**Background**

We supply complete garden machines to a large manufacturer that renews its order with us every year. It now wants a robotic lawn mower for private gardens. The mower runs on a battery, needs no boundary wire and watches the lawn with a stereo camera. We are a plastics moulder with an assembly line. Drilling or boring after moulding must be short work in a jig, and nobody on the line shims or fits by hand. The order can change at each renewal, so bearings, seals, cells and screws must be catalogue sizes that several firms sell.

**Goals**

- Cut 180 mm wide.
- Let the owner set the cutting height by hand, without tools, at least from 35 to 60 mm, in steps of 10 mm or finer, and read it on one scale.
- Mow for 4 hours on a charge, at an average draw of 45 W.
- Drive at 0.4 m/s or faster, and climb 25 degrees.
- Notice a push of 50 N from the front or the side.
- Be carried in one hand.

**Constraints**

- 20,000 mowers a year.
- At most 650 mm long, 450 mm wide and 350 mm high, and at most 12 kg.
- It lives outdoors in sun and rain and is hosed down: IP66.
- IEC 60335-2-107 applies. The blades must stand within 2 s of a stop command, and within 2 s of being lifted.
- It uses the buyer's existing dock, which charges an 18 V battery with up to 21 V and 5 A. The dock has two contact blades, each 10 mm wide and 4 mm high. Their middles are 136 mm apart and 128.5 mm above the ground.

The designer's answer:

**What 25 degrees and 12 kg leave room for**

I budget 10.5 kg. On 25 degrees that pulls back with 10.5 × 9.81 × sin 25 = 44 N, and grass adds perhaps 14 N of rolling drag. On a 102 mm wheel radius, 58 N is 5.9 N m, or 3 N m for each of two driven wheels. A 42 mm planetary gearmotor gives 4.5 N m rated and 7.5 N m at its peak. At 45 rpm it drives the mower at 0.48 m/s.

Four driven wheels would grip better. Two more gearmotors weigh 2 × 0.78 = 1.56 kg, though, and with their housings and two big wheels in place of the casters the mower would pass 12 kg. So I drive two studded rear wheels and let two casters carry the nose. The casters' axles are 312 mm ahead of the rear axle, and the battery goes at the tail, so that about two thirds of the weight rests on the driven wheels. The centre of gravity is then some 104 mm ahead of the rear axle. It could be 104 / tan 25 = 223 mm high before the mower tipped back, and motors and battery all lie well below that.

The pack is ten 21700 cells: 10 × 3.6 V × 5 Ah = 180 Wh, which is 4.0 h at 45 W. Five cells would last two hours.

**Forty millimetres of lift under one knob**

Three razor blades swing on a disc of 90 mm tip radius, driven directly by a 60 W brushless motor at 3,000 rpm. Each blade pulls outward with 2.5 g × 72.5 mm × 314² = 18 N, which shears an M4 screw in a brass insert with only 18 / 8.8 = 2 MPa. What a stone adds has to be tested. A shoulder screw would have to be made to order, so the blade swings on a stock spacer sleeve, 6 mm thick and 2 mm long, under the flange of a stock screw.

To change the height I could raise the whole chassis or only the cutter. The chassis means lifting nearly 100 N. The cutter is 9 N, plus about 3 N to fold its bellows. So motor, disc and shield ride in a cup that slides in a fixed guide. A lug on the cup rests on a helical ramp in a drum, and half a turn of the knob lifts it by 40 mm, from 30 to 70 mm of cut.

The ramp rises at 17 degrees, so friction alone won't hold it. A ramp that still holds at a friction of 0.1 could have a lead of only 2π × 43 × 0.1 = 27 mm. That needs one and a half turns, and a pointer couldn't be read on one scale. I keep the steep ramp and lock it with sixteen dog teeth. One tooth is 22.5 degrees, or 5 mm of cut. The owner pushes the knob down 4 mm against 15 to 22 N, turns it and lets go.

The lug pushes 43 mm off the cup's axis, so the cup could jam. The guide's rails hold it over 69 mm even at the lowest cut. At a friction of 0.2 the rails take 2 × 0.2 × 43 / 69 = 25% of the lug's push, so 12 N becomes 16 N, a third more, and the ramp takes about 0.4 N m at the knob. Friction under the drum, which the pushed spring loads, and in the stem's seal adds about as much. The guide is acetal and its rails are bored parallel after moulding. The cup is glass-filled PBT from a split mould, so its outside needs no draft.

**A hull with few moving things through it**

Tub and lid form a sealed hull. A stock cord of silicone sponge, 4 mm square, is squeezed to 3 mm between them by sixteen screws. The wheel shafts and the knob's stem turn in lip seals, and a rubber bellows follows the cutter. Bumper, casters and stop key don't pierce the hull at all: each carries a magnet that Hall sensors read through the wall.

For collisions I could float the whole shell. But the owner carries the mower by a handle on the shell, and 103 N of weight would then hang on the floating mounts. So the shell is screwed to the tub at six towers, and a separate bumper floats round four posts. Two springs of about 1.07 N/mm are pressed in by 8 mm each. The sensor trips after 2 mm, at 2 × 1.07 × 10 = 21 N. The two rear posts sit in 45-degree vees, so a push from the side also drives the bumper back.

Each caster can drop 8 mm when its wheel leaves the ground. When both drop, comparators open the blade switch without software. The stop key works through a latch in the same way. An open switch shorts the cutter motor's windings through resistors. With 3.5e-4 kg m² and 0.47 N m at first, the time constant is 3.5e-4 × 314 / 0.47 = 0.23 s, and four of these make 0.9 s.

**What gets moulded, and what doesn't**

At a cycle of 90 s, 20,000 shells take 500 press hours a year, so one cavity is enough. Shell and bumper are ASA for the sun. The shell's sprue lands under the glued top panel, which hides the drilled-out mark. The tub is glass-filled polypropylene with a 3 mm floor, and walls that taper from 3.8 to 2.5 mm. Parts that hold bearings are glass-filled PA6, and their seats are bored to size in a jig, because a ball bearing's press fit can't live with moulding draft. The tub's two caster towers are bored in a jig too, each in one pass, so that stock flanged bushes of 8 × 10 × 9.5 mm stand in line.

A few pieces are metal. The caster stems are bent from 8 mm stainless rod. I allow 100 N against one caster, more than the drive wheels can push by grip. At the cross hole under the tower that gives 100 × 58 / 46 = 126 MPa, where 304 yields near 210. The disc hub is turned aluminium. It stops on the motor shaft's shoulder, which sets the blades' height without shims. The camera housing is die-cast aluminium, with a foot milled flat for its O-ring and fins on its back.

The dock's blades enter two sprung jaws that are 8 mm open, so a 10 mm blade spreads each leg by 1 mm. Ball bearings are 608 and 6902, the shaft seals and O-rings are stock sizes, and the screws are mostly 2.9 and 4.2 mm thread-forming ones.

**Putting it together, and getting back in**

The tub takes grommets, casters and wheel drives first, then bellows, guide and the cutter's cup with motor, hub and drum from above. The bumper slides back against its loose springs and drops over its posts. Charge pockets and boards follow. The lid is built up aside with camera, keys and stop key. Its cables have loops that let it hang 125 mm high while they are plugged in; the shell's two sensor leads allow 230 mm. The cutter's leads have slack for the 40 mm of travel. Wheels, shield and blade disc come last.

For service, each blade comes off with one screw. Its sleeve has to go back with it, or the screw clamps the blade and it can't swing; the manual must say so. The pack slides out of the tail after two hatch screws.

**Checking against the brief**

- Cutting width: met, 180 mm. The tips stay 114 mm inside the wheels' outer faces, so a strip along walls is left uncut. That is the price of a cutter in the middle of a sealed hull.
- Cutting height: met, 30 to 70 mm in 5 mm steps, on one half-turn scale.
- Running time: 4.0 h on paper at 45 W, with nothing in reserve for ageing cells. To be tested. Any lost capacity misses the 4 hours, so the pack needs cells of more than 5 Ah, or a third string and a bigger bay.
- Speed: met, 0.48 m/s.
- Climbing: the torque is there. Grip is to be tested, as the tyres need up to 0.47 / 0.67 = 0.7, and more when braking downhill. If they slip, the 6 mm studs must get longer.
- Push: 21 N from the front. From the side, a friction of 0.2 in the vees makes it about 32 N. Both are under 50 N, but dirt in the vees has to be tested. Only the bumper feels a push, though: one on the shell or the wheels is missed. Does the buyer need those noticed too? Then a floating shell must cover the wheels, and the handle move to the tub. A run-in at full speed carries 1.2 J and the springs take only 0.14 J, so the bumper will hit its stops. Whether the four posts bear that blow has to be worked out.
- Carrying: met, with one fixed handle across the shell. It stands about 165 mm behind the centre of gravity, so the mower hangs nose down. The strength of handle and towers under 103 N and a jerk isn't shown yet, and needs a load test.
- Size: met, 560 × 408 × 305 mm. Mass: met by the budget, 10.5 kg of 12 kg. The remaining 1.5 kg must also cover the brakes, the grip's bar and the bigger pack, which have to be added up.
- IP66 and IEC 60335-2-107: to be tested.
- Sun: shell and bumper are ASA, but the stop key is PC-ABS and the charge pockets behind the nose's slots are ABS, which turn brittle outdoors. They must become ASA, and the outer PC pieces need a UV-stabilised grade.
- Blade stop: 0.9 s by calculation, to be tested. Lifted by the handle, the mower leaves its casters on the ground, so the controller must notice the pitch and the unloaded wheels. That is weaker than the direct circuit. So is a lift at one front corner: if the inertial sensor doesn't see it, the controller waits 5 s before it believes a single dropped caster, and the 2 s are missed. The grip needs a sprung bar whose Hall sensor opens the blade switch through the comparators; a lift by the tail's edge still rests on the controller, and has to be tested. The bar's travel and its lead into the hull have to be worked out. The casters need a longer drop than a common lawn uses up, which has to be measured on lawns, and the comparators must open the switch once either has hung at its end for 0.5 s: 0.5 + 0.9 = 1.4 s. Past 8.5 mm of drop the stem no longer keeps the stock bushes in their seats, so they then need a stop of their own. How often rough lawns still stop the blades is to be tested.
- Dock: the jaws fit by size, spacing and height, and five cells in series are full at 5 × 4.2 = 21 V. The diode in the charging path keeps back some 0.3 V of that, so the pack isn't quite filled; a transistor must take its place. How warm the jaws get at 5 A is to be tested.
- Catalogue sizes: met for ball bearings, the casters' bushes, shaft seals, O-rings, the lid's sponge cord, cells and screws. Free casters and a tight hull are to be tested. Missed for the seals of hatch and keypad and for the bellows, which are made to drawing. Sponge cord must replace the two seals: the hatch needs a groove that keeps the cord from rolling, and the keypad a rim with corners round enough for it. May the bellows stay? The gearmotor with its hexagon shaft is made to order too.
- No shimming or hand fitting: met, as shoulders and bored seats set blades and bearings, and crush ribs take up the wheels' play. Seven moulded pieces are drilled or bored in jigs; their times have to be worked out.
- No boundary wire: camera and satellite antenna are in the model. How well they keep the mower on the lawn is to be tested.

There is no mechanical parking brake. Shorted windings let the mower creep by an estimated 8 mm/s on 22 degrees. It parks in its dock, but can be stopped on any slope, so both gearmotors need spring-applied brakes of at least 44 × 0.102 / 2 = 2.2 N m at the wheel. Their holding current has to fit into the 45 W, and both brakes into the 56 mm between the gearmotors' tails, which the battery's plug shares.

For the buyer: the model that follows doesn't contain the grip's sensor, the casters' longer drop and quicker circuit, the wheel brakes, the bigger pack, the transistor in the charging path, the sun-proof stop key, charge pockets and PC grades, and the sponge cord of hatch and keypad yet. We can't release it until they are built in and tested, and the buyer has answered on the pushes and the bellows.

design.py (build123d, millimetres) builds the pieces and their assembly, and ends with product, the parts list, where each made piece names the folder of its shop programs. Its other words: bodies: what moves as one, the first standing still; joins: how the copies of a body hold; joints: a tree, each at 0 in the pose drawn; after: joints that move first; holds_by: the pair that keeps a setting, or hand, or load; lifted: off the floor for this move; stops: copies that meet at the end of a range; followers: pushed along until they touch; rolls: how it runs on the floor; springs: their two ends; cables: drawn only; order: each copy with the way it comes from, and how far; show: about six seconds of the product at work; along: threaded on before the wire is fixed; slings: cloth or cord fast to two bodies; limbs: a latch, tab or flap that bends as part of its piece; yearly: how many are made in a year; spec: the ratings, loads, sizes and flows of such a product; turn: leaves its place by turning; drives: what moves each axis; tools: tool points with their payload. Part 1 of 4:

FILE: design.py
"""Wire-free robotic lawn mower with stereo camera, 180 mm cut. The nose points to -x; x = 0 is the rear axle."""
import math
from functools import cache

from build123d import *


WALL = 3.0
DRAFT = 1.0
FINE = 0.6  # draft of ribs, bores and tall walls
SHUT_OFF = 4.0  # lean of the faces on which the halves of a mould shut
WALL_ROUND, RIB_ROUND = WALL / 2, 0.8  # inside corners between walls, and at the roots of ribs and bosses
PILOT, SMALL_PILOT = 3.3, 2.3  # for 4.2 and 2.9 mm thread-forming screws

# Shell: the side walls end in a crease, from which a chamfer rises to the deck.
SKIRT_DRAFT, SKIN_FLOOR = 5.0, 40
SKIRT_WALL = 3.5
SHELL_GATE, SPRUE_D, SPRUE_DRILL = (-128, 0), 7, 7.5  # the sprue stands in the middle, under the top panel, and is drilled out
CREASES = [  # lower crease x, y, z; upper crease x, y, z; from the nose to the tail
    (-420, 0, 156, -416, 0, 170), (-418.5, 40, 156, -414, 39, 170), (-413, 79, 156, -408.5, 77, 170),
    (-402, 115, 156, -397.5, 109, 171), (-388, 137.5, 156, -383.5, 126, 173), (-366, 152.5, 156, -363, 135.5, 176),
    (-336, 161, 156, -335, 140, 181), (-290, 166, 156, -290, 143.5, 191), (-240, 170.5, 156, -240, 146.5, 199),
    (-190, 174.5, 156, -196, 149, 204), (-155, 177, 156, -167, 149.5, 207), (-137, 175.5, 157, -151, 147.5, 208.5),
    (-125, 165, 163, -141, 139, 211), (-119, 149, 173, -133, 124, 215), (-107, 137, 181, -119, 110, 218),
    (-86, 133, 184, -95, 103.5, 220), (-45, 133, 187, -48, 103, 221), (5, 134, 191, 2, 104, 220),
    (42, 133, 193, 40, 106, 217), (66, 125, 194, 63.5, 103, 215), (82, 103, 196, 75.5, 87.5, 215),
    (93, 58, 198, 83, 51, 216), (97, 0, 199, 86.5, 0, 217)]
DECK = [  # x, height in the middle, fall over 150 to each side
    (-440, 160, 7), (-400, 175.5, 10.5), (-360, 188.5, 15), (-315, 200.5, 18.5), (-265, 211, 20), (-210, 219.5, 19),
    (-150, 224.5, 16.5), (-90, 226.5, 12.5), (-25, 225.5, 9), (40, 221, 8), (110, 214, 8)]
SPINE = [  # x, height in the middle, shoulder y and z, foot y, shoulder and foot blends
    (-375, 252, 71, 246, 82, 9, 6), (-330, 253, 70, 246.5, 83, 10, 10), (-285, 252.6, 69.5, 246.5, 84, 10, 14),
    (-240, 251.8, 69.5, 245.8, 86, 10, 16), (-195, 250.8, 70, 244.7, 87, 10, 16), (-150, 249.8, 70, 243.7, 88, 9, 14),
    (-105, 248.7, 70, 242.6, 88, 9, 12), (-65, 247.7, 70, 241.6, 87, 9, 11), (-28, 246.7, 69.5, 241, 86, 9, 10),
    (5, 244.4, 69.5, 239.4, 86, 9, 9), (32, 237, 72, 233, 86, 8, 7), (58, 229, 75.5, 225.5, 86, 6, 5), (85, 222, 78, 219.5, 85, 5, 4)]
HOOD_LIP = [(-353, 170), (-355, 196), (-355.5, 212), (-360, 246), (-362, 260)]  # x, z of the hood's front edge
HOOD_MOUTH, HOOD_R = [(80.5, 180), (76.5, 200), (68, 241.5), (0, 249)], 11  # y, z
FACE_X, FACE_SILL = -346, 201
APRON = [  # the low step in front of the hood: x, y and height of its edge; x, y, z where its slope ends under the hood
    (-332, 76, 4, -330, 58, 200), (-350, 82, 7, -336, 55, 200.5), (-368, 79.5, 6, -340, 47, 201), (-383, 70.5, 4.5, -342, 38, 201.5),
    (-394, 54, 4, -343, 27, 202), (-401.5, 29, 3.6, -343, 14, 202.3), (-404, 0, 3.5, -343, 0, 202.5)]
PLATFORM = [(10, 116), (46, 102), (64, 82), (73, 52), (77, 0)]  # x, y of the spine's tail
HEM_NOSE, HEM_SIDE, HEM_TAIL = 103, 51, 97
HEM_STEP_X = -232
WHEEL_ARCH = [(-116, HEM_SIDE, 4), (-104, 105, 60), (-82, 153, 14), (-56, 159, 30), (40, 159, 16), (42, HEM_TAIL, 4)]  # x, z, radius
# The handle meets the spine in an edge, without a blend
HANDLE = [  # inner y, z; outer y, z; front x inside, outside; rear x inside, outside; taper toward the front; blends at the front, inside and outside, and at the rear
    (45, 214, 96, 214, -75, -72, 60, 45, 18, 9, 12, 8), (48, 221.5, 88, 221.5, -66, -62, 53, 43.5, 13, 8, 11, 6.5),
    (51, 229, 81.5, 229, -53, -48, 48.5, 43, 9, 7, 10.5, 5), (53.5, 236.5, 76.6, 236.5, -33, -26, 48.5, 45.5, 5.2, 6, 10, 3.8),
    (55, 244.5, 72.8, 244.5, -5, 0, 53.5, 52, 2, 5.2, 9.5, 3), (55, 253.5, 69.4, 253.5, 13.5, 16, 60.5, 60.5, 0.6, 4.6, 9, 2.6),
    (54, 263, 66.4, 263.5, 26, 28, 66, 66, 0, 4, 8, 2.4), (52, 273, 63.2, 275, 35.5, 37.5, 70.5, 71.5, 0, 3.4, 7.4, 2.4),
    (48.8, 281.6, 59.6, 287, 42.5, 46.5, 73.5, 75, 0, 3, 8, 2.4), (43.4, 287.2, 53.4, 296.2, 47, 52.5, 74.5, 76, 0, 2.6, 8, 2.4),
    (34, 290.4, 41, 301.3, 49, 55, 75, 76, 0, 2.4, 8, 2.4), (18, 292, 21, 304.2, 50.5, 56.5, 75.5, 76, 0, 2.4, 8, 2.4),
    (0, 292.6, 0, 305, 51, 57, 75.5, 76, 0, 2.4, 8, 2.4)]
LINER_FOOT, LINER_SLOPE = (44, 238.5), 32  # x, z of the liner's lower seam
LINER_RIBS = range(-33, 34, 11)  # they carry the grip's underside
LINER_GATE_Z = 301.5  # a flat, 0.5 under the crown of its top edge, keeps the gate's vestige off the shell
RECESS_X = -13
SLOT_Y, SLOT_Z, SLOT_W, SLOT_H = 68, 128.5, 48, 31  # charging slots
WINDOW_Z, WINDOW_W, WINDOW_H = 148.5, 69, 9
WINDOW_FACE = (-421.2, 380, -418.4, 40)  # its curve: x of the apex, radius, and x, y of an end
PANEL = [(-252, 57), (-59, 62)]  # x and half width of its two ends
PANEL_CROWN, PANEL_Z, PANEL_FALL, PANEL_T = 400, 250.3, 1.35, 1.5
LAMP_PITCH, LAMP_Z = 27, 192
FRAME_W, FRAME_TOP, KEYPAD_W, KEYPAD_TOP = 168, 156, 76, 184
SHELL_POSTS = [(-266, 120, 177), (-135, 110, 199), (55, 98, 196)]  # x, y, z where the shell is screwed on

CUT_X = -168  # axis of the knob and the cutter
STOP_X, STOP_L, STOP_W, STOP_TOP = -93, 31, 76, 261
AXLE_Z = 102


def tan(angle):
    return math.tan(math.radians(angle))


def polar(r, angle):
    return r * math.cos(math.radians(angle)), r * math.sin(math.radians(angle))


def both(points):
    """The points, and their mirror images across y = 0."""
    return [(p[0], side * p[1], *p[2:]) for p in points for side in (-1, 1)]


def pair(y, z):
    """Two points on a wall across the mower."""
    return [(-y, z), (y, z)]


def outline(corners):
    """A closed outline through corners (u, v) or (u, v, radius)."""
    edges, ends, count = [], [], len(corners)
    for i, corner in enumerate(corners):
        here = Vector(*corner[:2])
        back, on = ((Vector(*corners[k % count][:2]) - here).normalized() for k in (i - 1, i + 1))
        radius = corner[2] if len(corner) > 2 else 0
        half = math.acos(max(-1, min(1, back.dot(on)))) / 2
        if radius > 0 and half < 1.56:
            reach = radius / math.tan(half)
            ends.append((here + back * reach, here + (back + on).normalized() * radius * (1 / math.sin(half) - 1), here + on * reach))
        else:
            ends.append((here, None, here))
    for (start, middle, end), following in zip(ends, ends[1:] + ends[:1]):
        if middle is not None:
            edges.append(Edge.make_three_point_arc(start, middle, end))
        if (following[0] - end).length > 1e-6:
            edges.append(Edge.make_line(end, following[0]))
    return Wire(edges)


def grown(corners, by):
    """The same corners with every side moved outward."""
    count, out = len(corners), []
    turn = math.copysign(1, sum(a[0] * b[1] - a[1] * b[0] for a, b in zip(corners, corners[1:] + corners[:1])))
    for i, corner in enumerate(corners):
        here = Vector(*corner[:2])
        a, b = (here - Vector(*corners[i - 1][:2])).normalized(), (Vector(*corners[(i + 1) % count][:2]) - here).normalized()
        spot = here + Vector(a.Y + b.Y, -a.X - b.X) * (turn * by / (1 + a.dot(b)))
        radius = corner[2] if len(corner) > 2 else 0
        out.append((spot.X, spot.Y, max(radius + by * math.copysign(1, turn * a.cross(b).Z), 0.3) if radius else 0))
    return out


def mirrored(half):
    """Corners of an outline that is symmetric about v = 0."""
    return [*half, *((c[0], -c[1], *c[2:]) for c in half[::-1] if c[1])]


def oblong(w, h, r=0, u=0, v=0):
    return [(u + a * w / 2, v + b * h / 2, r) for a, b in ((-1, -1), (1, -1), (1, 1), (-1, 1))]


def hexagon(flats):
    return [polar(flats / math.sqrt(3), 60 * k) for k in range(6)]


def keyed_hexagon(flats, play=0.0):
    """A hexagon with one corner cut off, so that it fits in one way only."""
    x = flats / 2 + 0.1
    y = (flats / math.sqrt(3) - x) * math.sqrt(3)
    return grown([(x, y), *hexagon(flats)[1:], (x, -y)], play / 2)


def prism(corners, start, end, draft=0.0, plane=Plane.XY):
    """The outline at start, drawn to end along the plane's normal; it narrows on the way by the draft."""
    first = plane.offset(start) * outline(corners)
    if not draft:
        return Solid.extrude(Face(first), plane.z_dir * (end - start))
    return Solid.make_loft([first, plane.offset(end) * outline(grown(corners, -abs(end - start) * tan(draft)))], ruled=True)


def post(d, start, end, draft=0.0, at=(0, 0), plane=Plane.XY):
    """A round post of diameter d at start, which narrows toward end by the draft."""
    base = Plane(plane.from_local_coords((at[0], at[1], start)), x_dir=plane.x_dir, z_dir=plane.z_dir * math.copysign(1, end - start))
    length = abs(end - start)
    return Solid.make_cone(d / 2, d / 2 - length * tan(draft), length, base) if draft else Solid.make_cylinder(d / 2, length, base)


def pilot(d, mouth, floor, at=(0, 0), plane=Plane.XY):
    """The cored hole for a thread-forming screw; d is its mean diameter."""
    return post(d + abs(floor - mouth) * tan(FINE), mouth, floor, FINE, at, plane)


def turned(corners, at=(0, 0)):
    """A section (r, z) revolved about an upright axis."""
    return Pos(*at[:2]) * Solid.revolve(Face(Plane.XZ * outline(corners)), 360, Axis.Z)


def block(x0, x1, y0, y1, z0, z1):
    return Solid.make_box(x1 - x0, y1 - y0, z1 - z0, Plane((x0, y0, z0)))


def rib(a, b, root, tip, width=2.0):
    """A drafted rib from point a to point b that stands on z = root."""
    way = Vector(*b[:2]) - Vector(*a[:2])
    return Pos((a[0] + b[0]) / 2, (a[1] + b[1]) / 2) * Rot(0, 0, math.degrees(math.atan2(way.Y, way.X))) * prism(oblong(way.length, width), root, tip, FINE)


def around(shape, count, first=0.0):
    return [Rot(0, 0, first + 360 * k / count) * shape for k in range(count)]


def join(shapes):
    add(shapes, clean=False)


def cut(shapes):
    add(shapes, clean=False, mode=Mode.SUBTRACT)


def trim(shape):
    add(shape, clean=False, mode=Mode.INTERSECT)


def inside_corners(part, where=lambda middle: True):
    """The edges at which two faces meet in a sharp inside corner; where picks among them by their middles."""
    sides = {}
    for face in part.faces():
        for edge in face.edges():
            sides.setdefault(edge, []).append((face, edge))
    return [edge for (one, edge), (other, _) in (two for two in sides.values() if len(two) == 2)
            if where(middle := edge @ 0.5) and one.normal_at(middle).cross(other.normal_at(middle)).dot(edge % 0.5) < -0.6]


def top_rounded(body, radius):
    return body.fillet(radius, body.faces().sort_by(Axis.Z)[-1].edges())


def sideways(edges, half=250):
    """A closed run of edges in y = 0, drawn out to both sides."""
    return Solid.extrude(Pos(0, -half, 0) * Face(Wire(edges)), (0, 2 * half, 0))


def lines(points):
    return [Edge.make_line(a, b) for a, b in zip(points, points[1:])]


def xz(points, dx=0.0, dz=0.0):
    return [Vector(x + dx, 0, z + dz) for x, z in points]


# ---------------------------------------------------------------- shell

def flank_body(inset):
    """Skirt and chamfer, lofted through the creases."""
    rows = [*((a, -b, c, d, -e, f) for a, b, c, d, e, f in CREASES[:0:-1]), *CREASES[:-1]]
    low, high = [Vector(*r[:3]) for r in rows], [Vector(*r[3:]) for r in rows]
    steps = [0.0]
    for a, b in zip(low, low[1:] + low[:1]):
        steps.append(steps[-1] + (b - a).length ** 0.8)

    def ring(points):
        return Edge.make_spline(points, periodic=True, parameters=steps)

    def outward(points):
        curve = ring(points)
        return [Vector(-t.Y, t.X).normalized() for t in (curve.tangent_at(p) for p in points)]

    out_low, out_high, sink = outward(low), outward(high), Vector(0, 0, -0.3 * inset)
    low = [p - n * inset + sink for p, n in zip(low, out_low)]
    high = [p - n * inset + sink for p, n in zip(high, out_high)]
    high = [b + (b - a).normalized() * 7 for a, b in zip(low, high)]
    foot = [Vector(p.X, p.Y, SKIN_FLOOR) + n * ((p.Z - SKIN_FLOOR) * tan(SKIRT_DRAFT)) for p, n in zip(low, out_low)]
    top = [Vector(p.X, p.Y, 260) for p in high]
    return Solid.make_loft([Wire([ring(r)]) for r in (foot, low, high, top)], ruled=True)


def deck_body(rows, inset, half=200, floor=20):
    """All that lies under a crowned deck."""
    sections = []
    for x, z, fall in rows:
        z, fall = z - 1.04 * inset, fall * (half / 150) ** 2
        a, b = Vector(x, -half, z - fall), Vector(x, half, z - fall)
        sections.append(Wire([Edge.make_bezier(a, (x, 0, z + fall), b), *lines([b, (x, half, floor), (x, -half, floor), a])]))
    return Solid.make_loft(sections)


def deck_height(x, y):
    near = sorted(DECK, key=lambda row: abs(row[0] - x))[:3]
    return sum((z - fall * (y / 150) ** 2) * math.prod((x - other[0]) / (at - other[0]) for other in near if other[0] != at) for at, z, fall in near)


def spine_section(x, top, shoulder_y, shoulder_z, foot_y, round_top, round_foot, inset):
    """A hat: crowned top, round shoulder, steep wall, and a foot that sweeps out into the deck."""
    def blend(a, b, c):
        return [a * (1 - t) ** 2 + b * (2 * t * (1 - t)) + c * t * t for t in (0, 1 / 3, 2 / 3, 1)]

    def crown(y):
        return Vector(y, top - (top - shoulder_z) * (y / shoulder_y) ** 2)

    shoulder, foot = crown(shoulder_y), Vector(foot_y, deck_height(x, foot_y) + 0.1 * round_foot)
    toe = Vector(foot_y + round_foot, deck_height(x, foot_y + round_foot) - 0.1 * round_foot)
    wall = foot - shoulder
    upper = shoulder + wall * min(round_top / wall.length, 0.3)
    lower = foot - wall * min(1.3 * round_foot / wall.length, 0.45)
    flat = shoulder_y - round_top
    half = [*(crown(flat * f) for f in (0, 0.3, 0.58, 0.8, 0.92)), *blend(crown(flat), shoulder, upper), (upper + lower) / 2,
            *blend(lower, foot, toe), toe + Vector(3, -2)]
    points = [Vector(-p.X, p.Y) for p in half[:0:-1]] + half
    ways = [(points[min(k + 1, len(points) - 1)] - points[max(k - 1, 0)]).normalized() for k in range(len(points))]
    points = [Vector(x, p.X + w.Y * inset, p.Y - w.X * inset) for p, w in zip(points, ways)]
    a, b = points[0], points[-1]
    return Wire([Edge.make_spline(points, parameters=list(range(len(points)))), *lines([b, (x, b.Y, 150), (x, a.Y, 150), a])])


def apron(inset):
    """A fan of sections: each rises from the deck in a soft step, and sweeps up to the camera's sill."""
    sections = []
    for x, y, step, *end in [*((a, -b, c, d, -e, f) for a, b, c, d, e, f in APRON[:-1]), *APRON[::-1]]:
        edge, end = Vector(x, y), Vector(*end)
        run = Vector(end.X, end.Y) - edge
        spots = [(edge + run.normalized() * s, rise) for s, rise in ((-8.5, -1.3), (-5, 0.1), (-2, 0.3 * step), (1, 0.72 * step), (4.5, 0.96 * step))]
        sill = end.Z - deck_height(end.X, end.Y) - step
        spots += [(edge + run * f, step + sill * f ** 3) for f in (0.45, 0.65, 0.85, 1)]
        points = [Vector(p.X, p.Y, deck_height(p.X, p.Y) + rise - 1.1 * inset) + run.normalized() * (0.35 * inset) for p, rise in spots]
        a, b = points[0], points[-1]
        sections.append(Wire([Edge.make_spline(points, parameters=[0, 1, 2, 3, 4, 6, 7.5, 9, 10]), *lines([b, (b.X, b.Y, 160), (a.X, a.Y, 160), a])]))
    return Solid.make_loft(sections)


def u_ring(half, z, inset, open_x, place=Location()):
    """A U in plan that ends straight across at open_x."""
    nose = math.copysign(1, half[-1][0] - half[0][0])
    side = [Vector(x - nose * inset * (1 - (y / half[0][1]) ** 2), y - inset * y / half[0][1], z) for x, y in half]
    points = side + [Vector(p.X, -p.Y, z) for p in side[-2::-1]]
    a, b = points[0], points[-1]
    return place * Wire([Edge.make_spline(points), *lines([b, (open_x, b.Y, z), (open_x, a.Y, z), a])])


def hood_ring(x, inset):
    """The hood's mouth: two legs, round corners and a crowned top."""
    (y0, z0), (y1, z1), (y2, z2), (_, z3) = HOOD_MOUTH
    foot, knee, corner = Vector(y0 - inset, z0), Vector(y1 - inset, z1), Vector(y2 - inset, z2 - inset)
    leg = corner + (knee - corner).normalized() * HOOD_R
    top = corner + (Vector(0, 2 * z3 - z2 - inset) - corner).normalized() * HOOD_R
    apex = Vector(0, 2 * (z3 - inset) - top.Y)
    turn = [top, top + (top - apex).normalized() * (0.6 * HOOD_R), leg + (corner - leg) * 0.6, leg]
    curves = [[Vector(-top.X, top.Y), apex, top], turn, [leg, knee, foot], [foot, Vector(-foot.X, foot.Y)]]
    curves += [[Vector(-p.X, p.Y) for p in c[::-1]] for c in (curves[2], turn)]
    return Wire([Edge.make_bezier(*(Vector(x, p.X, p.Y) for p in c)) for c in curves])


def hood_body(x0, x1, inset, draft=DRAFT):
    """The mouth drawn from x0 to x1; it widens on the way by the draft."""
    return Solid.make_loft([hood_ring(x0, inset), hood_ring(x1, inset - abs(x1 - x0) * tan(draft))], ruled=True)


def ahead_of_hood():
    lip = xz(HOOD_LIP)
    return sideways([Edge.make_spline(lip), *lines([lip[-1], (-480, 0, lip[-1].Z), (-480, 0, 100), (lip[0].X, 0, 100), lip[0]])], 112)


def hood_mouth():
    return hood_body(FACE_X - 2.5, -380, -0.2, 3)


def hood_window(inset, x0, x1, sill):
    return hood_body(x0, x1, inset) & prism(oblong(200, 80, 0, 0, sill + 40), x0 + math.copysign(1, x0 - x1), x1 - math.copysign(1, x0 - x1), -DRAFT, Plane.YZ)


def handle_loft(section):
    """A loft over the handle's stations, from foot to foot. A section is drawn in x and in the way from the inner face outward."""
    wires = []
    for side, (y0, z0, y1, z1, *sizes) in [*((-1, row) for row in HANDLE), *((1, row) for row in HANDLE[-2::-1])]:
        across = Vector(0, side * (y1 - y0), z1 - z0)
        wires.append(Plane((0, side * y0, z0), (1, 0, 0), Vector(1, 0, 0).cross(across)) * outline(section(across.length, *sizes)))
    return Solid.make_loft(wires)


def handle_section(width, front_in, front_out, rear_in, rear_out, taper, blend_in, blend_out, blend_rear):
    return [(front_in, -0.2, blend_in), (rear_in, 0.3, blend_rear), (rear_out, width - 0.2, blend_rear), (front_out, width + 0.2 - taper, blend_out)]


@cache
def arch():
    return handle_loft(handle_section)


def over_liner_foot(dz=0.0):
    return Pos(LINER_FOOT[0], 0, LINER_FOOT[1] + dz) * Rot(0, LINER_SLOPE, 0) * block(-80, 80, -110, 110, 0, 120)


def arch_hollow(gap=0.0):
    """The channel in the handle, open to the rear and to the grip, which the liner closes."""
    def section(width, front_in, front_out, rear_in, rear_out, taper, blend_in, blend_out, blend_rear):
        lean, wall = (front_out - front_in) / width, 5.4 + gap
        return [(front_in + wall - 2 * lean, -2), (rear_in + 14, -2), (rear_out + 14, width - 2.5 - gap), (front_out + wall - WALL * lean, width - 3.3 - taper - gap, 0.62 * blend_out - gap)]
    return handle_loft(section) & over_liner_foot(gap)


def liner_pocket():
    def section(width, front_in, front_out, rear_in, rear_out, taper, blend_in, blend_out, blend_rear):
        return [(front_in - 4, 2), (rear_in - WALL, 2.7, 1), (rear_out - WALL, width), (front_out - 4, width)]
    return handle_loft(section)


def leg_cores():
    """They hollow the handle's feet from below."""
    rows = [(205, -30, 47, 42.5, 50, 87, 80), (222, -28, 45.8, 41, 52, 83, 72), (229, -22, 45.2, 40.6, 54, 78, 69), (236, -9, 44.8, 40.3, 56.6, 73.8, 68), (243, 4, 44.4, 40, 58, 70.5, 67.5), (253, 21, 44, 39.6, 58.5, 66.3, 65.6)]
    right = Solid.make_loft([Plane.XY.offset(z) * outline([(front, inner, 2), (rear_in, inner, 2), (rear_out, outer, 2), (front, narrow, 4)])
                             for z, front, rear_in, rear_out, inner, outer, narrow in rows], ruled=True) - over_liner_foot(-3.4)
    return [right, right.mirror(Plane.XZ)]


def recess(inset):
    """The finger room under the handle."""
    room = prism(mirrored([(RECESS_X - 8 - inset, 58 + inset, 24 + inset), (120, 58 + inset)]), 250, 222, 14)
    floor = prism(grown([(RECESS_X - 16, 254), (14, 231.2, 20), (130, 229.2), (130, 270), (RECESS_X - 16, 270)], inset), -90, 90, plane=Plane.XZ)
    return [room & floor]


@cache
def skin(inset):
    """The shell's outside as one solid; with an inset, the room inside it."""
    lower = SKIRT_WALL if inset else 0
    with BuildPart() as body:
        join(flank_body(lower))
        trim(deck_body(DECK, lower))
    with BuildPart() as spine:
        join(Solid.make_loft([spine_section(*row, inset) for row in SPINE]))
        trim(Solid.make_loft([u_ring(PLATFORM, z, inset + lean, -400) for z, lean in ((140, -16), (205, -14), (232, 9), (270, 10))], ruled=True))
        cut(recess(inset))
        if inset:
            cut(prism([(-400, 140), (FACE_X - 2.1, 140), (FACE_X - 0.1, 270), (-400, 270)], -120, 120, plane=Plane.XZ))
        else:
            cut(ahead_of_hood())
            cut(hood_mouth())
    with BuildPart() as whole:
        join(body.part)
        join(spine.part + apron(inset))
    return whole.part


def below_hem():
    """What the shell's lower edge leaves open: over the bumper, behind the wheels and round the battery frame."""
    hem = [(-480, 20), (-480, HEM_NOSE), (HEM_STEP_X - 3, HEM_NOSE, 22), (HEM_STEP_X + 2, HEM_SIDE, 7), *WHEEL_ARCH, (160, HEM_TAIL), (160, 20)]
    w, k = FRAME_W / 2 + 0.6, KEYPAD_W / 2 + 0.6
    notch = [(-w - 2, 60), (-w, FRAME_TOP + 0.6, 19), (-k - 0.6, FRAME_TOP + 0.6), (-k, KEYPAD_TOP + 0.6, 5),
             (k, KEYPAD_TOP + 0.6, 5), (k + 0.6, FRAME_TOP + 0.6), (w, FRAME_TOP + 0.6, 19), (w + 2, 60)]
    return [prism(hem, -230, 230, plane=Plane.XZ), prism(notch, 80, 160, plane=Plane.YZ)]


def panel_plan(gap=0.0):
    return grown(mirrored([(*PANEL[0], 14), (*PANEL[1], 10)]), gap)


def under_panel(depth):
    """The cylinder that the top panel is curved to, so far under its face."""
    axis = Pos(CUT_X, 0, PANEL_Z) * Rot(0, PANEL_FALL, 0)
    return axis * post(2 * (PANEL_CROWN - depth), -130, 140, at=(0, -PANEL_CROWN), plane=Plane.YZ)


def stop_plan(gap=0.0):
    return grown(oblong(STOP_L, STOP_W, 11, STOP_X), gap)


def window_plan(gap=0.0):
    return oblong(WINDOW_W + 2 * gap, WINDOW_H + 2 * gap, WINDOW_H / 2 + gap - 0.3, 0, WINDOW_Z)


def lamp_plan(y, gap=0.0):
    return oblong(3.4 + 2 * gap, 10 + 2 * gap, 1.3 + gap, y, LAMP_Z)


@cache
def shell_outside():
    with BuildPart() as outside:
        join(skin(0))
        join(arch())
        fillet([e for e in outside.edges() if e.length > 900 and e.center().Z > 100], 6)
    return outside.part


def hollowed(outside, room):
    """The wall between two bodies that stand on one plane."""
    (foot, *faces), (floor, *lining) = (body.faces().sort_by(lambda f: max(v.Z for v in f.vertices())) for body in (outside, room))
    return Solid(Shell([*faces, *lining, Face(foot.outer_wire(), [floor.outer_wire()])]))


@cache
def shell_room():
    """Its roof steps down under the panel's bed, so that the wall stays even."""
    with BuildPart() as room:
        join(skin(WALL))
        cut(prism(panel_plan(2), 238, 260, -12) - under_panel(PANEL_T + WALL))
        fillet([e for e in room.edges() if e.length > 900 and e.center().Z > 100], SKIRT_WALL / 2)  # behind both creases
    return room.part


def top_windows():
    """The panel's bed, and the holes for knob and stop key."""
    bed = prism(panel_plan(0.3), 240, 260, -DRAFT) - under_panel(PANEL_T + 0.1)
    return [bed.fuse(post(39.2, 236, 258, -SHUT_OFF, (CUT_X, 0)), prism(stop_plan(1), 236, 258, -SHUT_OFF))]


def nose_windows():
    slots = [prism(oblong(SLOT_W, SLOT_H, 7, y, SLOT_Z), -400, -440, -DRAFT, Plane.YZ) for y in (-SLOT_Y, SLOT_Y)]
    return [*slots, prism(window_plan(), -412, -430, -DRAFT, Plane.YZ), hood_window(1.5, FACE_X + 1, FACE_X - 5, FACE_SILL)]


def tail_windows():
    return [arch_hollow(), *(prism(lamp_plan(k * LAMP_PITCH), 90, 104, -DRAFT, Plane.YZ) for k in (-1, 0, 1))]


def shell_bosses():
    return [post(8, z, deck_height(x, y) - 2.4, -FINE, (x, y)) - pilot(PILOT, z, deck_height(x, y) - 2.6, at=(x, y)) for x, y, z in both(SHELL_POSTS)]


@cache
def shell_moulding():
    with BuildPart() as shell:
        join(hollowed(shell_outside(), shell_room()))
        cut(Part() + below_hem())
        cut([*top_windows(), *nose_windows(), *tail_windows(), *leg_cores()])
        join(shell_bosses())
    return shell.part


@cache
def make_shell():
    with BuildPart() as shell:
        join(shell_moulding())
        cut(post(SPRUE_DRILL, PANEL_Z, PANEL_Z - 10, at=SHELL_GATE))
    return shell.part


@cache
def make_handle_liner():
    with BuildPart() as liner:
        join(arch())
        trim(arch_hollow(0.1))
        cut(liner_pocket() - [prism(oblong(2, 40, 0, y, 295), 78, 45, FINE, Plane.YZ) for y in LINER_RIBS])
        cut(block(50, 80, -30, 30, LINER_GATE_Z, 310))
    return liner.part


@cache
def make_top_panel():
    with BuildPart() as panel:
        join(prism(panel_plan(), 240, 260, FINE))
        trim(under_panel(0))
        cut(under_panel(PANEL_T))
        cut([post(38.4, 236, 258, -DRAFT, (CUT_X, 0)), prism(stop_plan(0.4), 236, 258, -DRAFT)])
        scale_arc = (post(2 * SCALE_R + 1.2, 240, 260, at=(CUT_X, 0)) - post(2 * SCALE_R - 1.2, 240, 260, at=(CUT_X, 0))) & block(-300, CUT_X, -60, 60, 240, 260)
        ticks = [Pos(CUT_X, 0) * Rot(0, 0, 90 + k * KNOB_TURN / 8) * block(SCALE_R - 0.2, SCALE_R + (5 if k % 4 == 0 else 2.6), -0.6, 0.6, 240, 260) for k in range(9)]
        cut(scale_arc.fuse(*ticks) - under_panel(0.25))
        cut(prism(panel_plan(-1.2), 240, 260) - prism(panel_plan(-2.2), 240, 260) - under_panel(0.25))  # the line that sets off its rim
    return panel.part


@cache
def make_nose_window():
    with BuildPart() as window:
        join(prism(window_plan(-0.04), -412, -430, plane=Plane.YZ))
        apex, radius, end, y = WINDOW_FACE
        trim(prism(mirrored([(apex, 0, radius), (end, y), (end + WALL, y), (apex + WALL, 0, radius - WALL)]), 135, 160))
    return window.part


@cache
def make_lamp_guide():
    with BuildPart() as guide:
        join(prism(oblong(3.3, 9.9, 1.25), 0, 3.4, -DRAFT, Plane.YZ))
    return guide.part


# ---------------------------------------------------------------- bumper

BUMPER_LOW, BUMPER_TOP, BUMPER_TRAVEL, BUMPER_DRAFT = 48.5, 100.3, 6, 2.5
BUMPER = [(-443, 0, 520), (-432, 103, 160), (-394, 160, 80)]  # corners of its lower edge
BUMPER_RIBS = [(-347, 182.5), (-324.5, 187.5), (-301, 190.5), (-278, 192), (-256.5, 192)]  # middle and crest of each rib
BUMPER_END, CHEEK_END, CHEEK_Y = -246, -213, 171
BUMPER_GUIDES, BUMPER_POST, BUMPER_FLOAT = both([(-394, 78), (-292, 152)]), 9, 3  # it floats round four posts, so far to each side
BUMPER_FINGER, BUMPER_BEAD = 11.4, 0.7
FLUTE_ROUND = 2.4  # inside its ribs
BUMPER_SPRINGS, BUMPER_SPRING_Z, BUMPER_SPRING_X = (-36, 36), 92.5, (-406, -380)
BUMPER_MAGNET, MAGNET_D, MAGNET_H = (-386, 0, 133), 10, 5


def bumper_plan():
    half = list(BUMPER)
    for k, (x, y) in enumerate(BUMPER_RIBS):
        slope = (BUMPER_RIBS[min(k + 1, 4)][1] - y) / 23
        half += [(x - 9, y - 7 - 9 * slope, 0), (x - 6, y - 6 * slope, 0), (x + 6, y + 6 * slope, 0), (x + 8.5, y - 7 + 8.5 * slope, 0)]
    return mirrored([*half, (-200, half[-1][1], 0)])


def bumper_room(inset):
    """The ribbed bow, and behind it two cheeks that slide inside the shell."""
    end, top = BUMPER_END - inset, BUMPER_TOP - inset
    lean = (top - BUMPER_LOW) * tan(BUMPER_DRAFT)
    bead = [(BUMPER_LOW, -BUMPER_BEAD), (BUMPER_LOW + 2, 0.1 - BUMPER_BEAD), (BUMPER_LOW + 2.5, 0.1)]
    if inset:
        roof = [(x, y, max(radius - 2, FLUTE_ROUND)) for x, y, radius in grown(bumper_plan(), -inset - lean)]
        floor = Plane.XY.offset(BUMPER_LOW) * Face(outline(grown(roof[::-1], lean)))
        bow = top_rounded(Solid.extrude_taper(floor, (0, 0, top - BUMPER_LOW), BUMPER_DRAFT), WALL_ROUND)
    else:
        bow = Solid.make_loft([Plane.XY.offset(z) * outline(grown(bumper_plan(), -way)) for z, way in (*bead, (top - 0.9, lean), (top, lean + 0.9))], ruled=True)
    bow &= prism([(-460, 40), (end + 1, 40), (end, top + 0.5, 22 - inset), (-460, top + 0.5)], -200, 200, plane=Plane.XZ)
    return bow + prism(mirrored([(-290, CHEEK_Y - inset), (-190, CHEEK_Y - inset)]), BUMPER_LOW, top, BUMPER_DRAFT)


def bumper_windows():
    """Nothing guides it that could cock. The springs seat the rear posts in two vees: a blow on one corner swings it about the
    other post, and a blow from the side climbs the vees. Either takes the magnet back by 3 mm, and the sensor trips at 2."""
    far, side = -BUMPER_TRAVEL, BUMPER_FLOAT
    free, vee = mirrored([(far, side, 0.01), (0.5, side, 0.01)]), mirrored([(far, 0, 0.01), (far / 2, side, 0.01), (0, 0, 0.01)])
    return [Pos(*at) * prism(grown(room, BUMPER_POST / 2), 95, 102) for at, room in zip(BUMPER_GUIDES, (free, free, vee, vee))]


def bumper_finger(y):
    """It cups the spring's front end between two lips."""
    x, half = BUMPER_SPRING_X[0], BUMPER_FINGER / 2
    plan = mirrored([(x - 3, half), (x + 3, half), (x + 3, half - 1.2), (x, half - 1.6)])
    return Pos(0, y) * prism(plan, PLATE_TOP + 0.5, 89, FINE)


@cache
def make_bumper():
    with BuildPart() as bumper:
        join(bumper_room(0))
        join([prism(oblong(50, 14, 0, CHEEK_END - 12.5, y), BUMPER_LOW, BUMPER_LOW + 2, DRAFT) for y in (-CHEEK_Y - 5.6, CHEEK_Y + 5.6)])
        cut(bumper_room(WALL))
        cut(prism(oblong(40, 400, 0, CHEEK_END + 20), BUMPER_LOW, BUMPER_TOP + 1, -DRAFT))
        cut(prism(mirrored([(-378.6, 84, 12), (-368, 108, 30), (-345, 130, 30), (-305, 140, 20), (-280, 140, 4), (-280, 164.8, 4), (-200, 164.8)]), 90, 105))
        cut(bumper_windows())
        join([bumper_finger(y) for y in BUMPER_SPRINGS])
        join([rib((-413, y + k), (-380, y + k), BUMPER_TOP - 1, BUMPER_TOP + 6) for y in BUMPER_SPRINGS for k in (-3, 3)])
        x, y, z = BUMPER_MAGNET
        join(post(MAGNET_D + 4.6, BUMPER_TOP - 1, z + MAGNET_H, FINE, (x, y)))
        fillet(inside_corners(bumper.part, lambda p: abs(p.Z - BUMPER_TOP) < 0.05), RIB_ROUND)
        cut([post(MAGNET_D, 96, z - 2.5, FINE, (x, y)), post(MAGNET_D + 0.35, z + MAGNET_H, z, DRAFT, (x, y))])
    return bumper.part


# ---------------------------------------------------------------- drive wheels: z is the axle, outward from the tyre's middle

WHEEL_Y, WHEEL_R, TYRE_R, TYRE_W, RIM_R = 175, 102, 96, 50, 93.2
STUD_ROWS, STUD_PITCH, STUD_PHASE = 28, 15.5, 8.4
COVER_R, TYRE_LIP_R, COVER_SCREW_R, CAP_R = 89.6, 90.7, 58.5, 51  # a gap between cover and tyre takes up the scatter of both
WEB_Z, SHAFT_HEX = 10, 12
SOCKET_PLAY, CRUSH_RIB, CRUSH = 0.2, 1.2, 0.04  # the shaft flattens a rib on each flat of the socket, which takes up the play
COVER_SCREWS = [polar(COVER_SCREW_R, 90 * k) for k in range(4)]
CAP_FOOT_TIP, CAP_FOOT_Y = CAP_R + 3.5, 7.8  # the hub cap's feet straddle the cover's bosses
WHEEL_RIB_Z, DISH_T, DISH_SCREWS = -14, 2.4, [polar(60, 15 + 90 * k) for k in range(4)]


def rim_body():
    end = TYRE_W / 2 - 1.5
    return turned([(0, -end), (RIM_R - (end + WEB_Z) * tan(FINE), -end), (RIM_R, WEB_Z), (RIM_R - (end - WEB_Z) * tan(FINE), end), (0, end)])


@cache
def make_wheel_core():
    with BuildPart() as core:
        join(rim_body())
        cut([post(2 * (RIM_R - 3.4), WEB_Z, -TYRE_W / 2, -FINE), post(2 * (RIM_R - 2.9), WEB_Z + WALL, TYRE_W / 2, -FINE)])
        join([post(20, WEB_Z, -4, DRAFT), turned([(70.5, WEB_Z), (72.5, WEB_Z), (72.4, 1), (70.6, 1)])])
        join(turned([(34.6, WEB_Z), (37.2, WEB_Z), (36.9, -15), (34.9, -15)]))
        fillet(inside_corners(core.part), WALL_ROUND)
        join(around(rib((8.5, 0), (36, 0), WEB_Z, -2, 2.4), 6, 15) + around(rib((36, 0), (RIM_R - 2.5, 0), WEB_Z, WHEEL_RIB_Z, 2.4), 12, 15))
        join([post(7.4, WEB_Z + 1, 20, DRAFT, p) for p in COVER_SCREWS] + [post(7.4, WHEEL_RIB_Z, WEB_Z + 1, -FINE, p) for p in DISH_SCREWS])
        fillet(inside_corners(core.part), RIB_ROUND)
        socket = hexagon(SHAFT_HEX + SOCKET_PLAY)
        crush_ribs = around(post(CRUSH_RIB, WEB_Z, -4.5, at=(0, (SHAFT_HEX + CRUSH_RIB) / 2 - CRUSH)), 6)
        cut([*(hole for p in DISH_SCREWS for hole in (pilot(SMALL_PILOT, WHEEL_RIB_Z, -5, p), post(3.8, -3, WEB_Z + WALL + 1, -FINE, p))),
             *(pilot(SMALL_PILOT, 20, WEB_Z + 1.5, at=p) for p in COVER_SCREWS),
             prism(socket, WEB_Z, -4.5) - crush_ribs,  # no draft: the shaft's flats bear along their whole length
             post(5.5, 5, 15), prism(grown(socket, -0.2), -3.1, -4.5, -35)])
    return core.part


@cache
def make_tyre():
    half = TYRE_W / 2
    with BuildPart() as tyre:
        join(turned([(TYRE_LIP_R, -half), (TYRE_R - 0.5, -half, 1.5), (TYRE_R, 0), (TYRE_R - 0.5, half, 1.5), (TYRE_LIP_R, half)]))
        cut(rim_body())
        studs = [prism(oblong(9.8, 9.8, 0, 0, k * STUD_PITCH), TYRE_R - 1.2, WHEEL_R - 0.05, 19, Plane.YZ) for k in (-1, 0, 1)]
        join([s for stud in studs for s in around(stud, STUD_ROWS)])
    return tyre.part


@cache
def make_wheel_dish():
    """Closes the wheel's inner side against grass."""
    back, floor, face = WHEEL_RIB_Z, WHEEL_RIB_Z - DISH_T, -23.5
    with BuildPart() as dish:
        join(turned([(89.2, back), (89, face, 1), (76, face, 3), (69, floor, 3), (51.5, floor, RIB_ROUND), (51.3, -22, 0.8), (49.2, -22, 0.8), (49, back),
                     (70, back, 5), (77, face + DISH_T, 1), (86.8, face + DISH_T, 1), (87, back)]))
        cut([post(3.3, floor, back, at=p) for p in DISH_SCREWS])
    return dish.part


def cover_scallops(inset):
    """Four hollows at the cover's rim."""
    plan = [(*polar(101, -35), 0), (*polar(67.5, -23.5), 12), (*polar(72.5, 0), 42), (*polar(67.5, 23.5), 12), (*polar(101, 35), 0), (125, 0, 0)]
    steps = ((30, 0), (26, 3), (24.6, 4.7), (24, 7))  # height, and how far the wall has come in
    return around(Solid.make_loft([Plane.XY.offset(z - inset) * outline(grown(plan, 0.4 * inset - way)) for z, way in steps], ruled=True), 4)


def cover_body(inset):
    return turned([(0, 17.5 - inset), (COVER_R - inset, 17.5 - inset), (COVER_R - 0.2 - inset, 25 - inset), (65, 29 - inset), (CAP_R + 1, 27.8 - inset), (0, 27.8 - inset)]).cut(*cover_scallops(inset))


@cache
def make_wheel_cover():
    with BuildPart() as cover:
        join(cover_body(0))
        cut(cover_body(2.4))
        cut(post(2 * CAP_R + 0.4, 15, 32))
        join([post(12.2, 20, 26.8, -DRAFT, p) for p in COVER_SCREWS])
        cut([post(8.4, 22.2, 31, -2, p) + post(3.3, 19, 23, at=p) for p in COVER_SCREWS])
    return cover.part


@cache
def make_hub_cap():
    """Covers the axle screw; eight feet under the wheel cover hold it on the web."""
    with BuildPart() as cap:
        join(turned([(0, 29), (CAP_R - 0.2, 28.2, 1), (CAP_R, WEB_Z + WALL), (CAP_R - 2, WEB_Z + WALL), (CAP_R - 2.2, 26, WALL_ROUND), (0, 26.8)]))
        join([foot for y in (-CAP_FOOT_Y, CAP_FOOT_Y) for foot in around(rib((CAP_R - 1.6, y), (CAP_FOOT_TIP, y), WEB_Z + WALL, 25.3), 4)])
    return cap.part


# ---------------------------------------------------------------- wheel drive: z is the axle, outward from the middle of the mower

SOCKET_END, GEARBOX_FACE, POD_END = 134, 150, 168
POD_SCREWS = [polar(40, 45 + 90 * k) for k in range(4)]
GEARBOX_SCREWS = [polar(21.5, 45 + 90 * k) for k in range(4)]
GEARMOTOR_TAIL = 28
POD_SEAT, BEARING_W, BORING_STOCK = 27.96, 7, 0.3  # for a 6902 bearing, pressed in


@cache
def pod_moulding():
    """As moulded, with stock in the bearing's seat."""
    a, b, seat = SOCKET_END, GEARBOX_FACE, POD_SEAT / 2 - BORING_STOCK
    with BuildPart() as pod:
        join(prism(oblong(70, 70, 10), a, a + 3.5, DRAFT))
        join(turned([(0, a - 3), (26.8, a - 3), (26.8, a + 1), (28.8, a + 1), (28.5, b + 3.5, 2), (17, b + 3.5), (16.8, POD_END), (0, POD_END)]))
        cut(turned([(0, a - 3), (25.6, a - 3), (25.35, b), (14.4, b), (seat, b + 0.8), (seat, b + BEARING_W), (11.5, b + BEARING_W), (11.5, POD_END - 7), (13, POD_END - 7), (13, POD_END - 0.5), (13.4, POD_END), (0, POD_END)]))
        cut(turned([(27.7, a), (30.3, a), (30.3, a + 1.5), (27.7, a + 1.5)]))
        cut([post(4.6, a - 1, a + 5, at=p) for p in POD_SCREWS] + [post(4.5, b - 1, b + 5, at=p) for p in GEARBOX_SCREWS])
    return pod.part


@cache
def make_motor_pod():
    with BuildPart() as pod:
        join(pod_moulding())
        cut(post(POD_SEAT, GEARBOX_FACE, GEARBOX_FACE + BEARING_W))
    return pod.part


@cache
def make_gearmotor():
    b = GEARBOX_FACE
    with BuildPart() as motor:
        join(turned([(0, GEARMOTOR_TAIL), (19.5, GEARMOTOR_TAIL, 2), (19.5, 42), (21, 42), (21, 96), (20.4, 96), (20.4, 99), (21, 99), (21, b - 8), (25, b - 8), (25, b), (11.5, b), (11.5, b - 1), (7.6, b - 1), (7.6, b - 12), (0, b - 12)]))
        cut([post(4, b, b - 8, at=p) for p in GEARBOX_SCREWS])
    return motor.part


@cache
def make_gearmotor_shaft():
    shoulder = WHEEL_Y - 4
    with BuildPart() as shaft:
        join(turned([(0, GEARBOX_FACE - 11.9), (7.5, GEARBOX_FACE - 11.9), (7.5, shoulder - 0.5), (7, shoulder), (0, shoulder)]))
        join(prism(hexagon(SHAFT_HEX), shoulder, WHEEL_Y + WEB_Z))
        cut(post(5, WHEEL_Y + WEB_Z, WHEEL_Y - 4))
    return shaft.part


# ---------------------------------------------------------------- casters

CASTER_X, CASTER_Y, TRAIL, CASTER_R, CASTER_W = -334, 99, 22, 39, 34
CASTER_SCREWS = [polar(25, 90 + 120 * k) for k in range(3)]
STEM_D, STEM_BEND, STEM_TOP, CASTER_DROP = 8, 10, 142, 8

STEM = [(TRAIL, -8, CASTER_R), (TRAIL, 32, CASTER_R), (8, 30, 76), (0, 0, 86), (0, 0, STEM_TOP)]  # corners of the bent stem
TOWER_Z, THRUST_PIN_Z, STEM_TAP = (101.1, STEM_TOP - CASTER_DROP - 1), 97, 9
BUSH_SEAT, BUSH_DEPTH = 10, 8.5  # both seats are bored in one pass; deeper than the drop, so that the stem keeps its bushes in
BUSH_PRESS, BUSH_BORE = 0.08, 8.06  # the bore when pressed in; at a friction of 0.2 the trail takes 28% of the caster's weight, so it still drops
STEM_PINS = [((0, 0, THRUST_PIN_Z), (0, 1, 0)), ((TRAIL, 17.5, CASTER_R), (1, 0, 0))]  # place and axis: each lies where the stem bends least
CASTER_SEAT, CASTER_BEARINGS = 21.92, (-16, 1)  # for 608 bearings, pressed in


def caster_bowl(side, inset=0.0):
    """Half of the wheel; z is its axle."""
    r, half = CASTER_R - inset, CASTER_W / 2 - inset
    return turned([(0, 0), (r, 0), (r - 0.3, side * 6, 18 - inset), (r - 4.5 + inset / 3, side * half, 5 - inset), (0, side * half)])


@cache
def caster_hub_moulding():
    """As moulded, with stock in the bearings' seats."""
    seat = CASTER_SEAT / 2 - BORING_STOCK
    with BuildPart() as half:
        join(caster_bowl(-1))
        cut(caster_bowl(-1, 2.6))
        join(post(27.4, -15, 8, FINE))
        join([post(7, -15, 9.5, FINE, p) for p in CASTER_SCREWS])
        join(around(rib((13, 0), (22.5, 0), -15, -2, 1.8), 3, 90))
        fillet(inside_corners(half.part), RIB_ROUND)
        cut(turned([(0, -17), (11.4, -17), (seat, -15.9), (seat, -9), (9.6, -9), (9.5, -4), (9.6, 1), (seat, 1), (seat, 7.2), (11.3, 8), (0, 8)]))
        cut([pilot(SMALL_PILOT, 9.5, -12, at=p) for p in CASTER_SCREWS])
    return half.part


@cache
def make_caster_hub_half():
    near, far = CASTER_BEARINGS
    with BuildPart() as half:
        join(caster_hub_moulding())
        cut([post(CASTER_SEAT, near + BEARING_W, near - 1), post(CASTER_SEAT, far, far + BEARING_W)])
    return half.part


@cache
def make_caster_face_half():
    with BuildPart() as half:
        join(caster_bowl(1))
        cut(caster_bowl(1, 2.6))
        join([post(10, 15, 8, DRAFT, p) for p in CASTER_SCREWS])
        cut([post(6.4, 12, 18, -DRAFT, p) + post(3.3, 9, 13, at=p) + post(6.7, 9.5, 7, at=p) for p in CASTER_SCREWS])
    return half.part


@cache
def caster_bush():
    bore, outside = BUSH_BORE / 2, (BUSH_SEAT + BUSH_PRESS) / 2
    with BuildPart() as bush:
        join(turned([(bore + 0.4, -1), (7.5, -1), (7.5, 0), (outside, 0), (outside, BUSH_DEPTH - 0.8), (outside - 0.25, BUSH_DEPTH), (bore, BUSH_DEPTH), (bore, -0.6)]))
    return bush.part


@cache
def make_caster_stem():
    path = FilletPolyline(*STEM, radius=STEM_BEND)
    with BuildPart() as stem:
        with BuildSketch(Plane(STEM[0], z_dir=(0, 1, 0))):
            Circle(STEM_D / 2)
        sweep(path=path.wire())
        cut([post(4, STEM_TOP, STEM_TOP - STEM_TAP), post(4, -STEM[0][1], -STEM[0][1] - STEM_TAP, at=(TRAIL, CASTER_R), plane=Plane.XZ)])
        cut([post(3, -5, 5, plane=Plane(at, z_dir=way)) for at, way in STEM_PINS])
    return stem.part


# ---------------------------------------------------------------- knob and stop key, about their own axes

KNOB_R, KNOB_LOW, KNOB_SEAM, KNOB_TOP, KNOB_FLUTES = 33.5, 262, 279, 285, 48
KNOB_CHAMFER, CAP_KEY, STOP_CROWN = 2.4, 3, 300
KNOB_ROUND = 1.2
KNOB_TURN, KNOB_PUSH, SCALE_R, KNOB_FOOT = 180, 4, 42, 247.5
STEM_HEX, KNOB_STEM_Z, DOG_TEETH, DOG_Z = 12, (192, 270), 16, (229, 232)
STOP_TRAVEL, STOP_POSTS, STOP_EAR_Z = 5, (-47, 47), (229, 232)


@cache
def make_knob():
    top, waist = KNOB_STEM_Z[1], KNOB_LOW + KNOB_CHAMFER
    with BuildPart() as knob:
        join(turned([(16.6, KNOB_FOOT), (18.3, KNOB_FOOT), (18.6, KNOB_LOW, KNOB_ROUND), (KNOB_R - 1.6 - KNOB_CHAMFER, KNOB_LOW), (KNOB_R - 0.9, waist), (KNOB_R - 1.1, KNOB_SEAM), (30.4, KNOB_SEAM), (30.3, 276.3), (30.8, 276.25), (30.8, 275.4), (30.25, 274.2),
                     (30.1, KNOB_LOW + 3.8), (28.6, KNOB_LOW + 2.5), (9.3, KNOB_LOW + 2.5, KNOB_ROUND), (9.1, top + 2.5), (0, top + 2.5), (0, 255), (9.1, 255),
                     (9.3, KNOB_LOW, KNOB_ROUND), (16.3, KNOB_LOW, KNOB_ROUND)]))
        join(around(prism([(KNOB_R - 1.6, -1.5), (KNOB_R, -0.9), (KNOB_R, 0.9), (KNOB_R - 1.6, 1.5)], waist, 277.5, FINE), KNOB_FLUTES))
        join(rib((0, 27), (0, 31.2), KNOB_LOW + 2.45, 277.5, CAP_KEY))  # it clocks the cap and its pointer
        cut([prism(keyed_hexagon(STEM_HEX, 0.1), top, 254, -FINE), post(4.6, top - 1, top + 4)])
    return knob.part


@cache
def make_knob_cap():
    with BuildPart() as cap:
        join(turned([(0, KNOB_TOP), (27.5, KNOB_TOP - 1), (KNOB_R - 1.1, 280), (KNOB_R - 1.1, KNOB_SEAM), (30.25, KNOB_SEAM), (30.25, 276.25), (30.75, 276.2), (30.75, 275.5), (30.1, 274.2), (28.7, 274.2),
                     (28.5, 280), (26.6, KNOB_TOP - 3.2), (0, KNOB_TOP - 2.2)]))
        cut(prism(oblong(CAP_KEY + 0.1, 6, 0, 0, 29.5), 274, 278, 1.5))
        cut(prism([(-2, 21), (2, 21), (0, 26)], KNOB_TOP - 1.3, KNOB_TOP + 1, -5))  # the pointer
    return cap.part


@cache
def make_knob_stem():
    (low, top), (dog, roof), shoulder = KNOB_STEM_Z, DOG_Z, DRUM_TOP + KNOB_PUSH + 1
    with BuildPart() as stem:
        join(turned([(0, shoulder), (7.4, shoulder), (7.6, dog - 3, 0.5), (17, dog - 3), (17, dog), (7.6, dog, WALL_ROUND), (7.35, 254), (0, 254)]))
        join([prism(keyed_hexagon(STEM_HEX), shoulder, low, FINE), prism(keyed_hexagon(STEM_HEX), 254, top, FINE)])
        join(around(prism(oblong(5.5, 2.2, 0, 14), dog, roof, 3), DOG_TEETH))
        cut([post(8.8, low, 252, FINE), pilot(PILOT, top, 255)])
    return stem.part


def under_stop_crown(depth):
    return post(2 * (STOP_CROWN - depth), -STOP_L, STOP_L, at=(0, STOP_TOP - STOP_CROWN), plane=Plane.YZ)


def stop_hollow():
    return prism(oblong(STOP_L - 4, STOP_W - 4, 9), STOP_EAR_Z[0], STOP_TOP, DRAFT) & under_stop_crown(2.8)


@cache
def make_stop_key():
    (ear, seat), foot = STOP_EAR_Z, LID_TOP + STOP_TRAVEL
    with BuildPart() as key:
        join(prism(oblong(STOP_L + 0.4, STOP_W + 0.4, 11.2), ear, STOP_TOP + 1, DRAFT))
        trim(under_stop_crown(0))
        chamfer(key.faces().sort_by(Axis.Z)[-1].edges(), 1.4)
        cut(prism(oblong(STOP_L - 6, STOP_W - 6, 8), STOP_TOP - 4, STOP_TOP + 1, -DRAFT) - under_stop_crown(0.4))  # the sunk field
        cut(stop_hollow())
        join([prism(oblong(15, 18, 4, 0, math.copysign(45.2, y)), ear, seat, DRAFT) for y in STOP_POSTS])
        join(post(MAGNET_D + 4.4, STOP_TOP - 2, foot, FINE))
        fillet(inside_corners(key.part, lambda p: STOP_TOP - 6 < p.Z < STOP_TOP - 2.7), RIB_ROUND)
        cut([prism(oblong(8.6, 9.2, 4.2, 0, y), ear - 1, seat + 1) for y in STOP_POSTS])
        cut([post(MAGNET_D + 0.35, foot, foot + MAGNET_H, DRAFT), post(MAGNET_D - 0.8, foot + MAGNET_H, STOP_TOP - 2.8, FINE)])
    return key.part


# ---------------------------------------------------------------- chassis

PLATE_Z, PLATE_TOP, SUMP_Z, RIM_Z = 94, 97, 74, 158
PLATE = [(-416, 55, 30), (-400, 112, 40), (-372, 146, 30), (-335, 158, 30), (-250, 161, 30), (-140, 161, 10), (-130, 126, 6), (66, 126, 8), (81, 102, 8), (81, 84), (115, 84, 3)]
NOSE_WALL, SIDE_WALL, BAY_X, BAY_Y, TAIL_WALL = -370, 83, 38, 122, 77  # middle of the sealed wall
SEALED = [(NOSE_WALL, SIDE_WALL, 12), (-BAY_X, SIDE_WALL, 8), (-BAY_X, BAY_Y, 8), (BAY_X, BAY_Y, 8), (BAY_X, SIDE_WALL, 8), (TAIL_WALL, SIDE_WALL, 9)]
LID_POSTS = both([(x, SIDE_WALL + 10) for x in (-356, -303, -237, -171, -88, 73)] + [(-BAY_X - 10, 112), (BAY_X + 10, 117)])
LID_Z, LID_TOP, SEAL_H = RIM_Z + 3, 206, 4
GUARDS = [(-230, 40, -82, 42), (-36, 45, 62, 45)]  # x and lower edge at each end of the side guards
COMB_PITCH, COMB_LOW, COMB_END = 19, 62, 98
BAY_W, BAY_TOP, BAY_END = 57, 143.6, 110  # the battery bay: half width, roof and mouth
MAIN_BOARD, MAIN_HOLES, MAIN_Z = (-32, 0, 132, 144), both([(-92, 66), (28, 66)]), 151  # middle, length, width
SENSOR_BOARD, SENSOR_HOLES, SENSOR_Z = (-343, 0, 44, 156), both([(-358, 52), (-328, 52)]), 134
FLOOR_RIBS, FLOOR_RIB_TOP = (-343, -306, -270, -234, -102, -72), 111
GUSSETS = [(-314, 130), (-288, 134), (-220, 158), (-188, 158), (-154, 158), (-108, 121), (-68, 121)]
WELL_R, WELL_TOP, GUIDE_Z = 56, 118, 119.2
GUIDE_SCREWS = [polar(WELL_R + 10, 45 + 90 * k) for k in range(4)]
POCKET_BACK, POCKET_SCREWS, CONTACT_SCREW_Z = -383, [(50, SLOT_Z - 9), (50, SLOT_Z + 9)], SLOT_Z - 12
NOSE_GROMMETS, NOSE_SOCKET, SOCKET_HOLE = pair(25, 122), (-25, 144), 10.2
TUB_GATE, GATE_PAD_Z = (-87, 0), PLATE_Z - 2.4  # the sprue stands on a pad under the middle of the floor, and is drilled off
TROUGH_Z = 88.3  # floor under the bumper's springs
DRAINS = both([(-204, 140), (-171, 140)])
FRAME_SCREWS, HATCH_SCREWS = both([(110, 74)]), both([(111.5, 45)])
RIGHT, LEFT = Plane((0, 0, AXLE_Z), (-1, 0, 0), (0, 1, 0)), Plane((0, 0, AXLE_Z), (1, 0, 0), (0, -1, 0))


def cored_post(at, top, d, floor=PLATE_Z, hole=PILOT, depth=14.5):
    """A tall screw boss, and what is cored out of it from above and from below."""
    body = post(d, top, floor + 1, -FINE, at)
    return body, [pilot(hole, top, top - depth, at), post(d - 4.6, top - depth - 2, floor - 0.5, -FINE, at)]


def battery_bay():
    return prism(oblong(2 * BAY_W, BAY_TOP - PLATE_TOP, 4.2, 0, (BAY_TOP + PLATE_TOP) / 2), TAIL_WALL - 3, 118, -FINE, Plane.YZ)


def grommet_holes():
    return [post(d, NOSE_WALL - 3, NOSE_WALL + 3, at=p, plane=Plane.YZ) for d, spots in ((10, NOSE_GROMMETS), (SOCKET_HOLE, [NOSE_SOCKET])) for p in spots]


def nose_face(z):
    """x of the drafted front wall's outside."""
    return NOSE_WALL - 1.9 + (z - PLATE_TOP) * tan(FINE)


def trough_plan(y, wall=0.0):
    """Open at the front: the spring lies in it at its free length, until the bumper slides in and loads it."""
    front, rear, wide = PLATE[0][0], BUMPER_SPRING_X[1], BUMPER_FINGER / 2 + BUMPER_FLOAT + 0.3
    half = [(front + 0.2 if wall else front - 0.5, wide + wall), (rear - 15 + 0.4 * wall, wide + wall), (rear - 7 + 0.4 * wall, 4.5 + wall), (rear + wall, 4.5 + wall)]
    return [(u, y + v) for u, v in mirrored(half)]


def troughs():
    return [prism(trough_plan(y), TROUGH_Z, PLATE_TOP, -FINE) for y in BUMPER_SPRINGS]
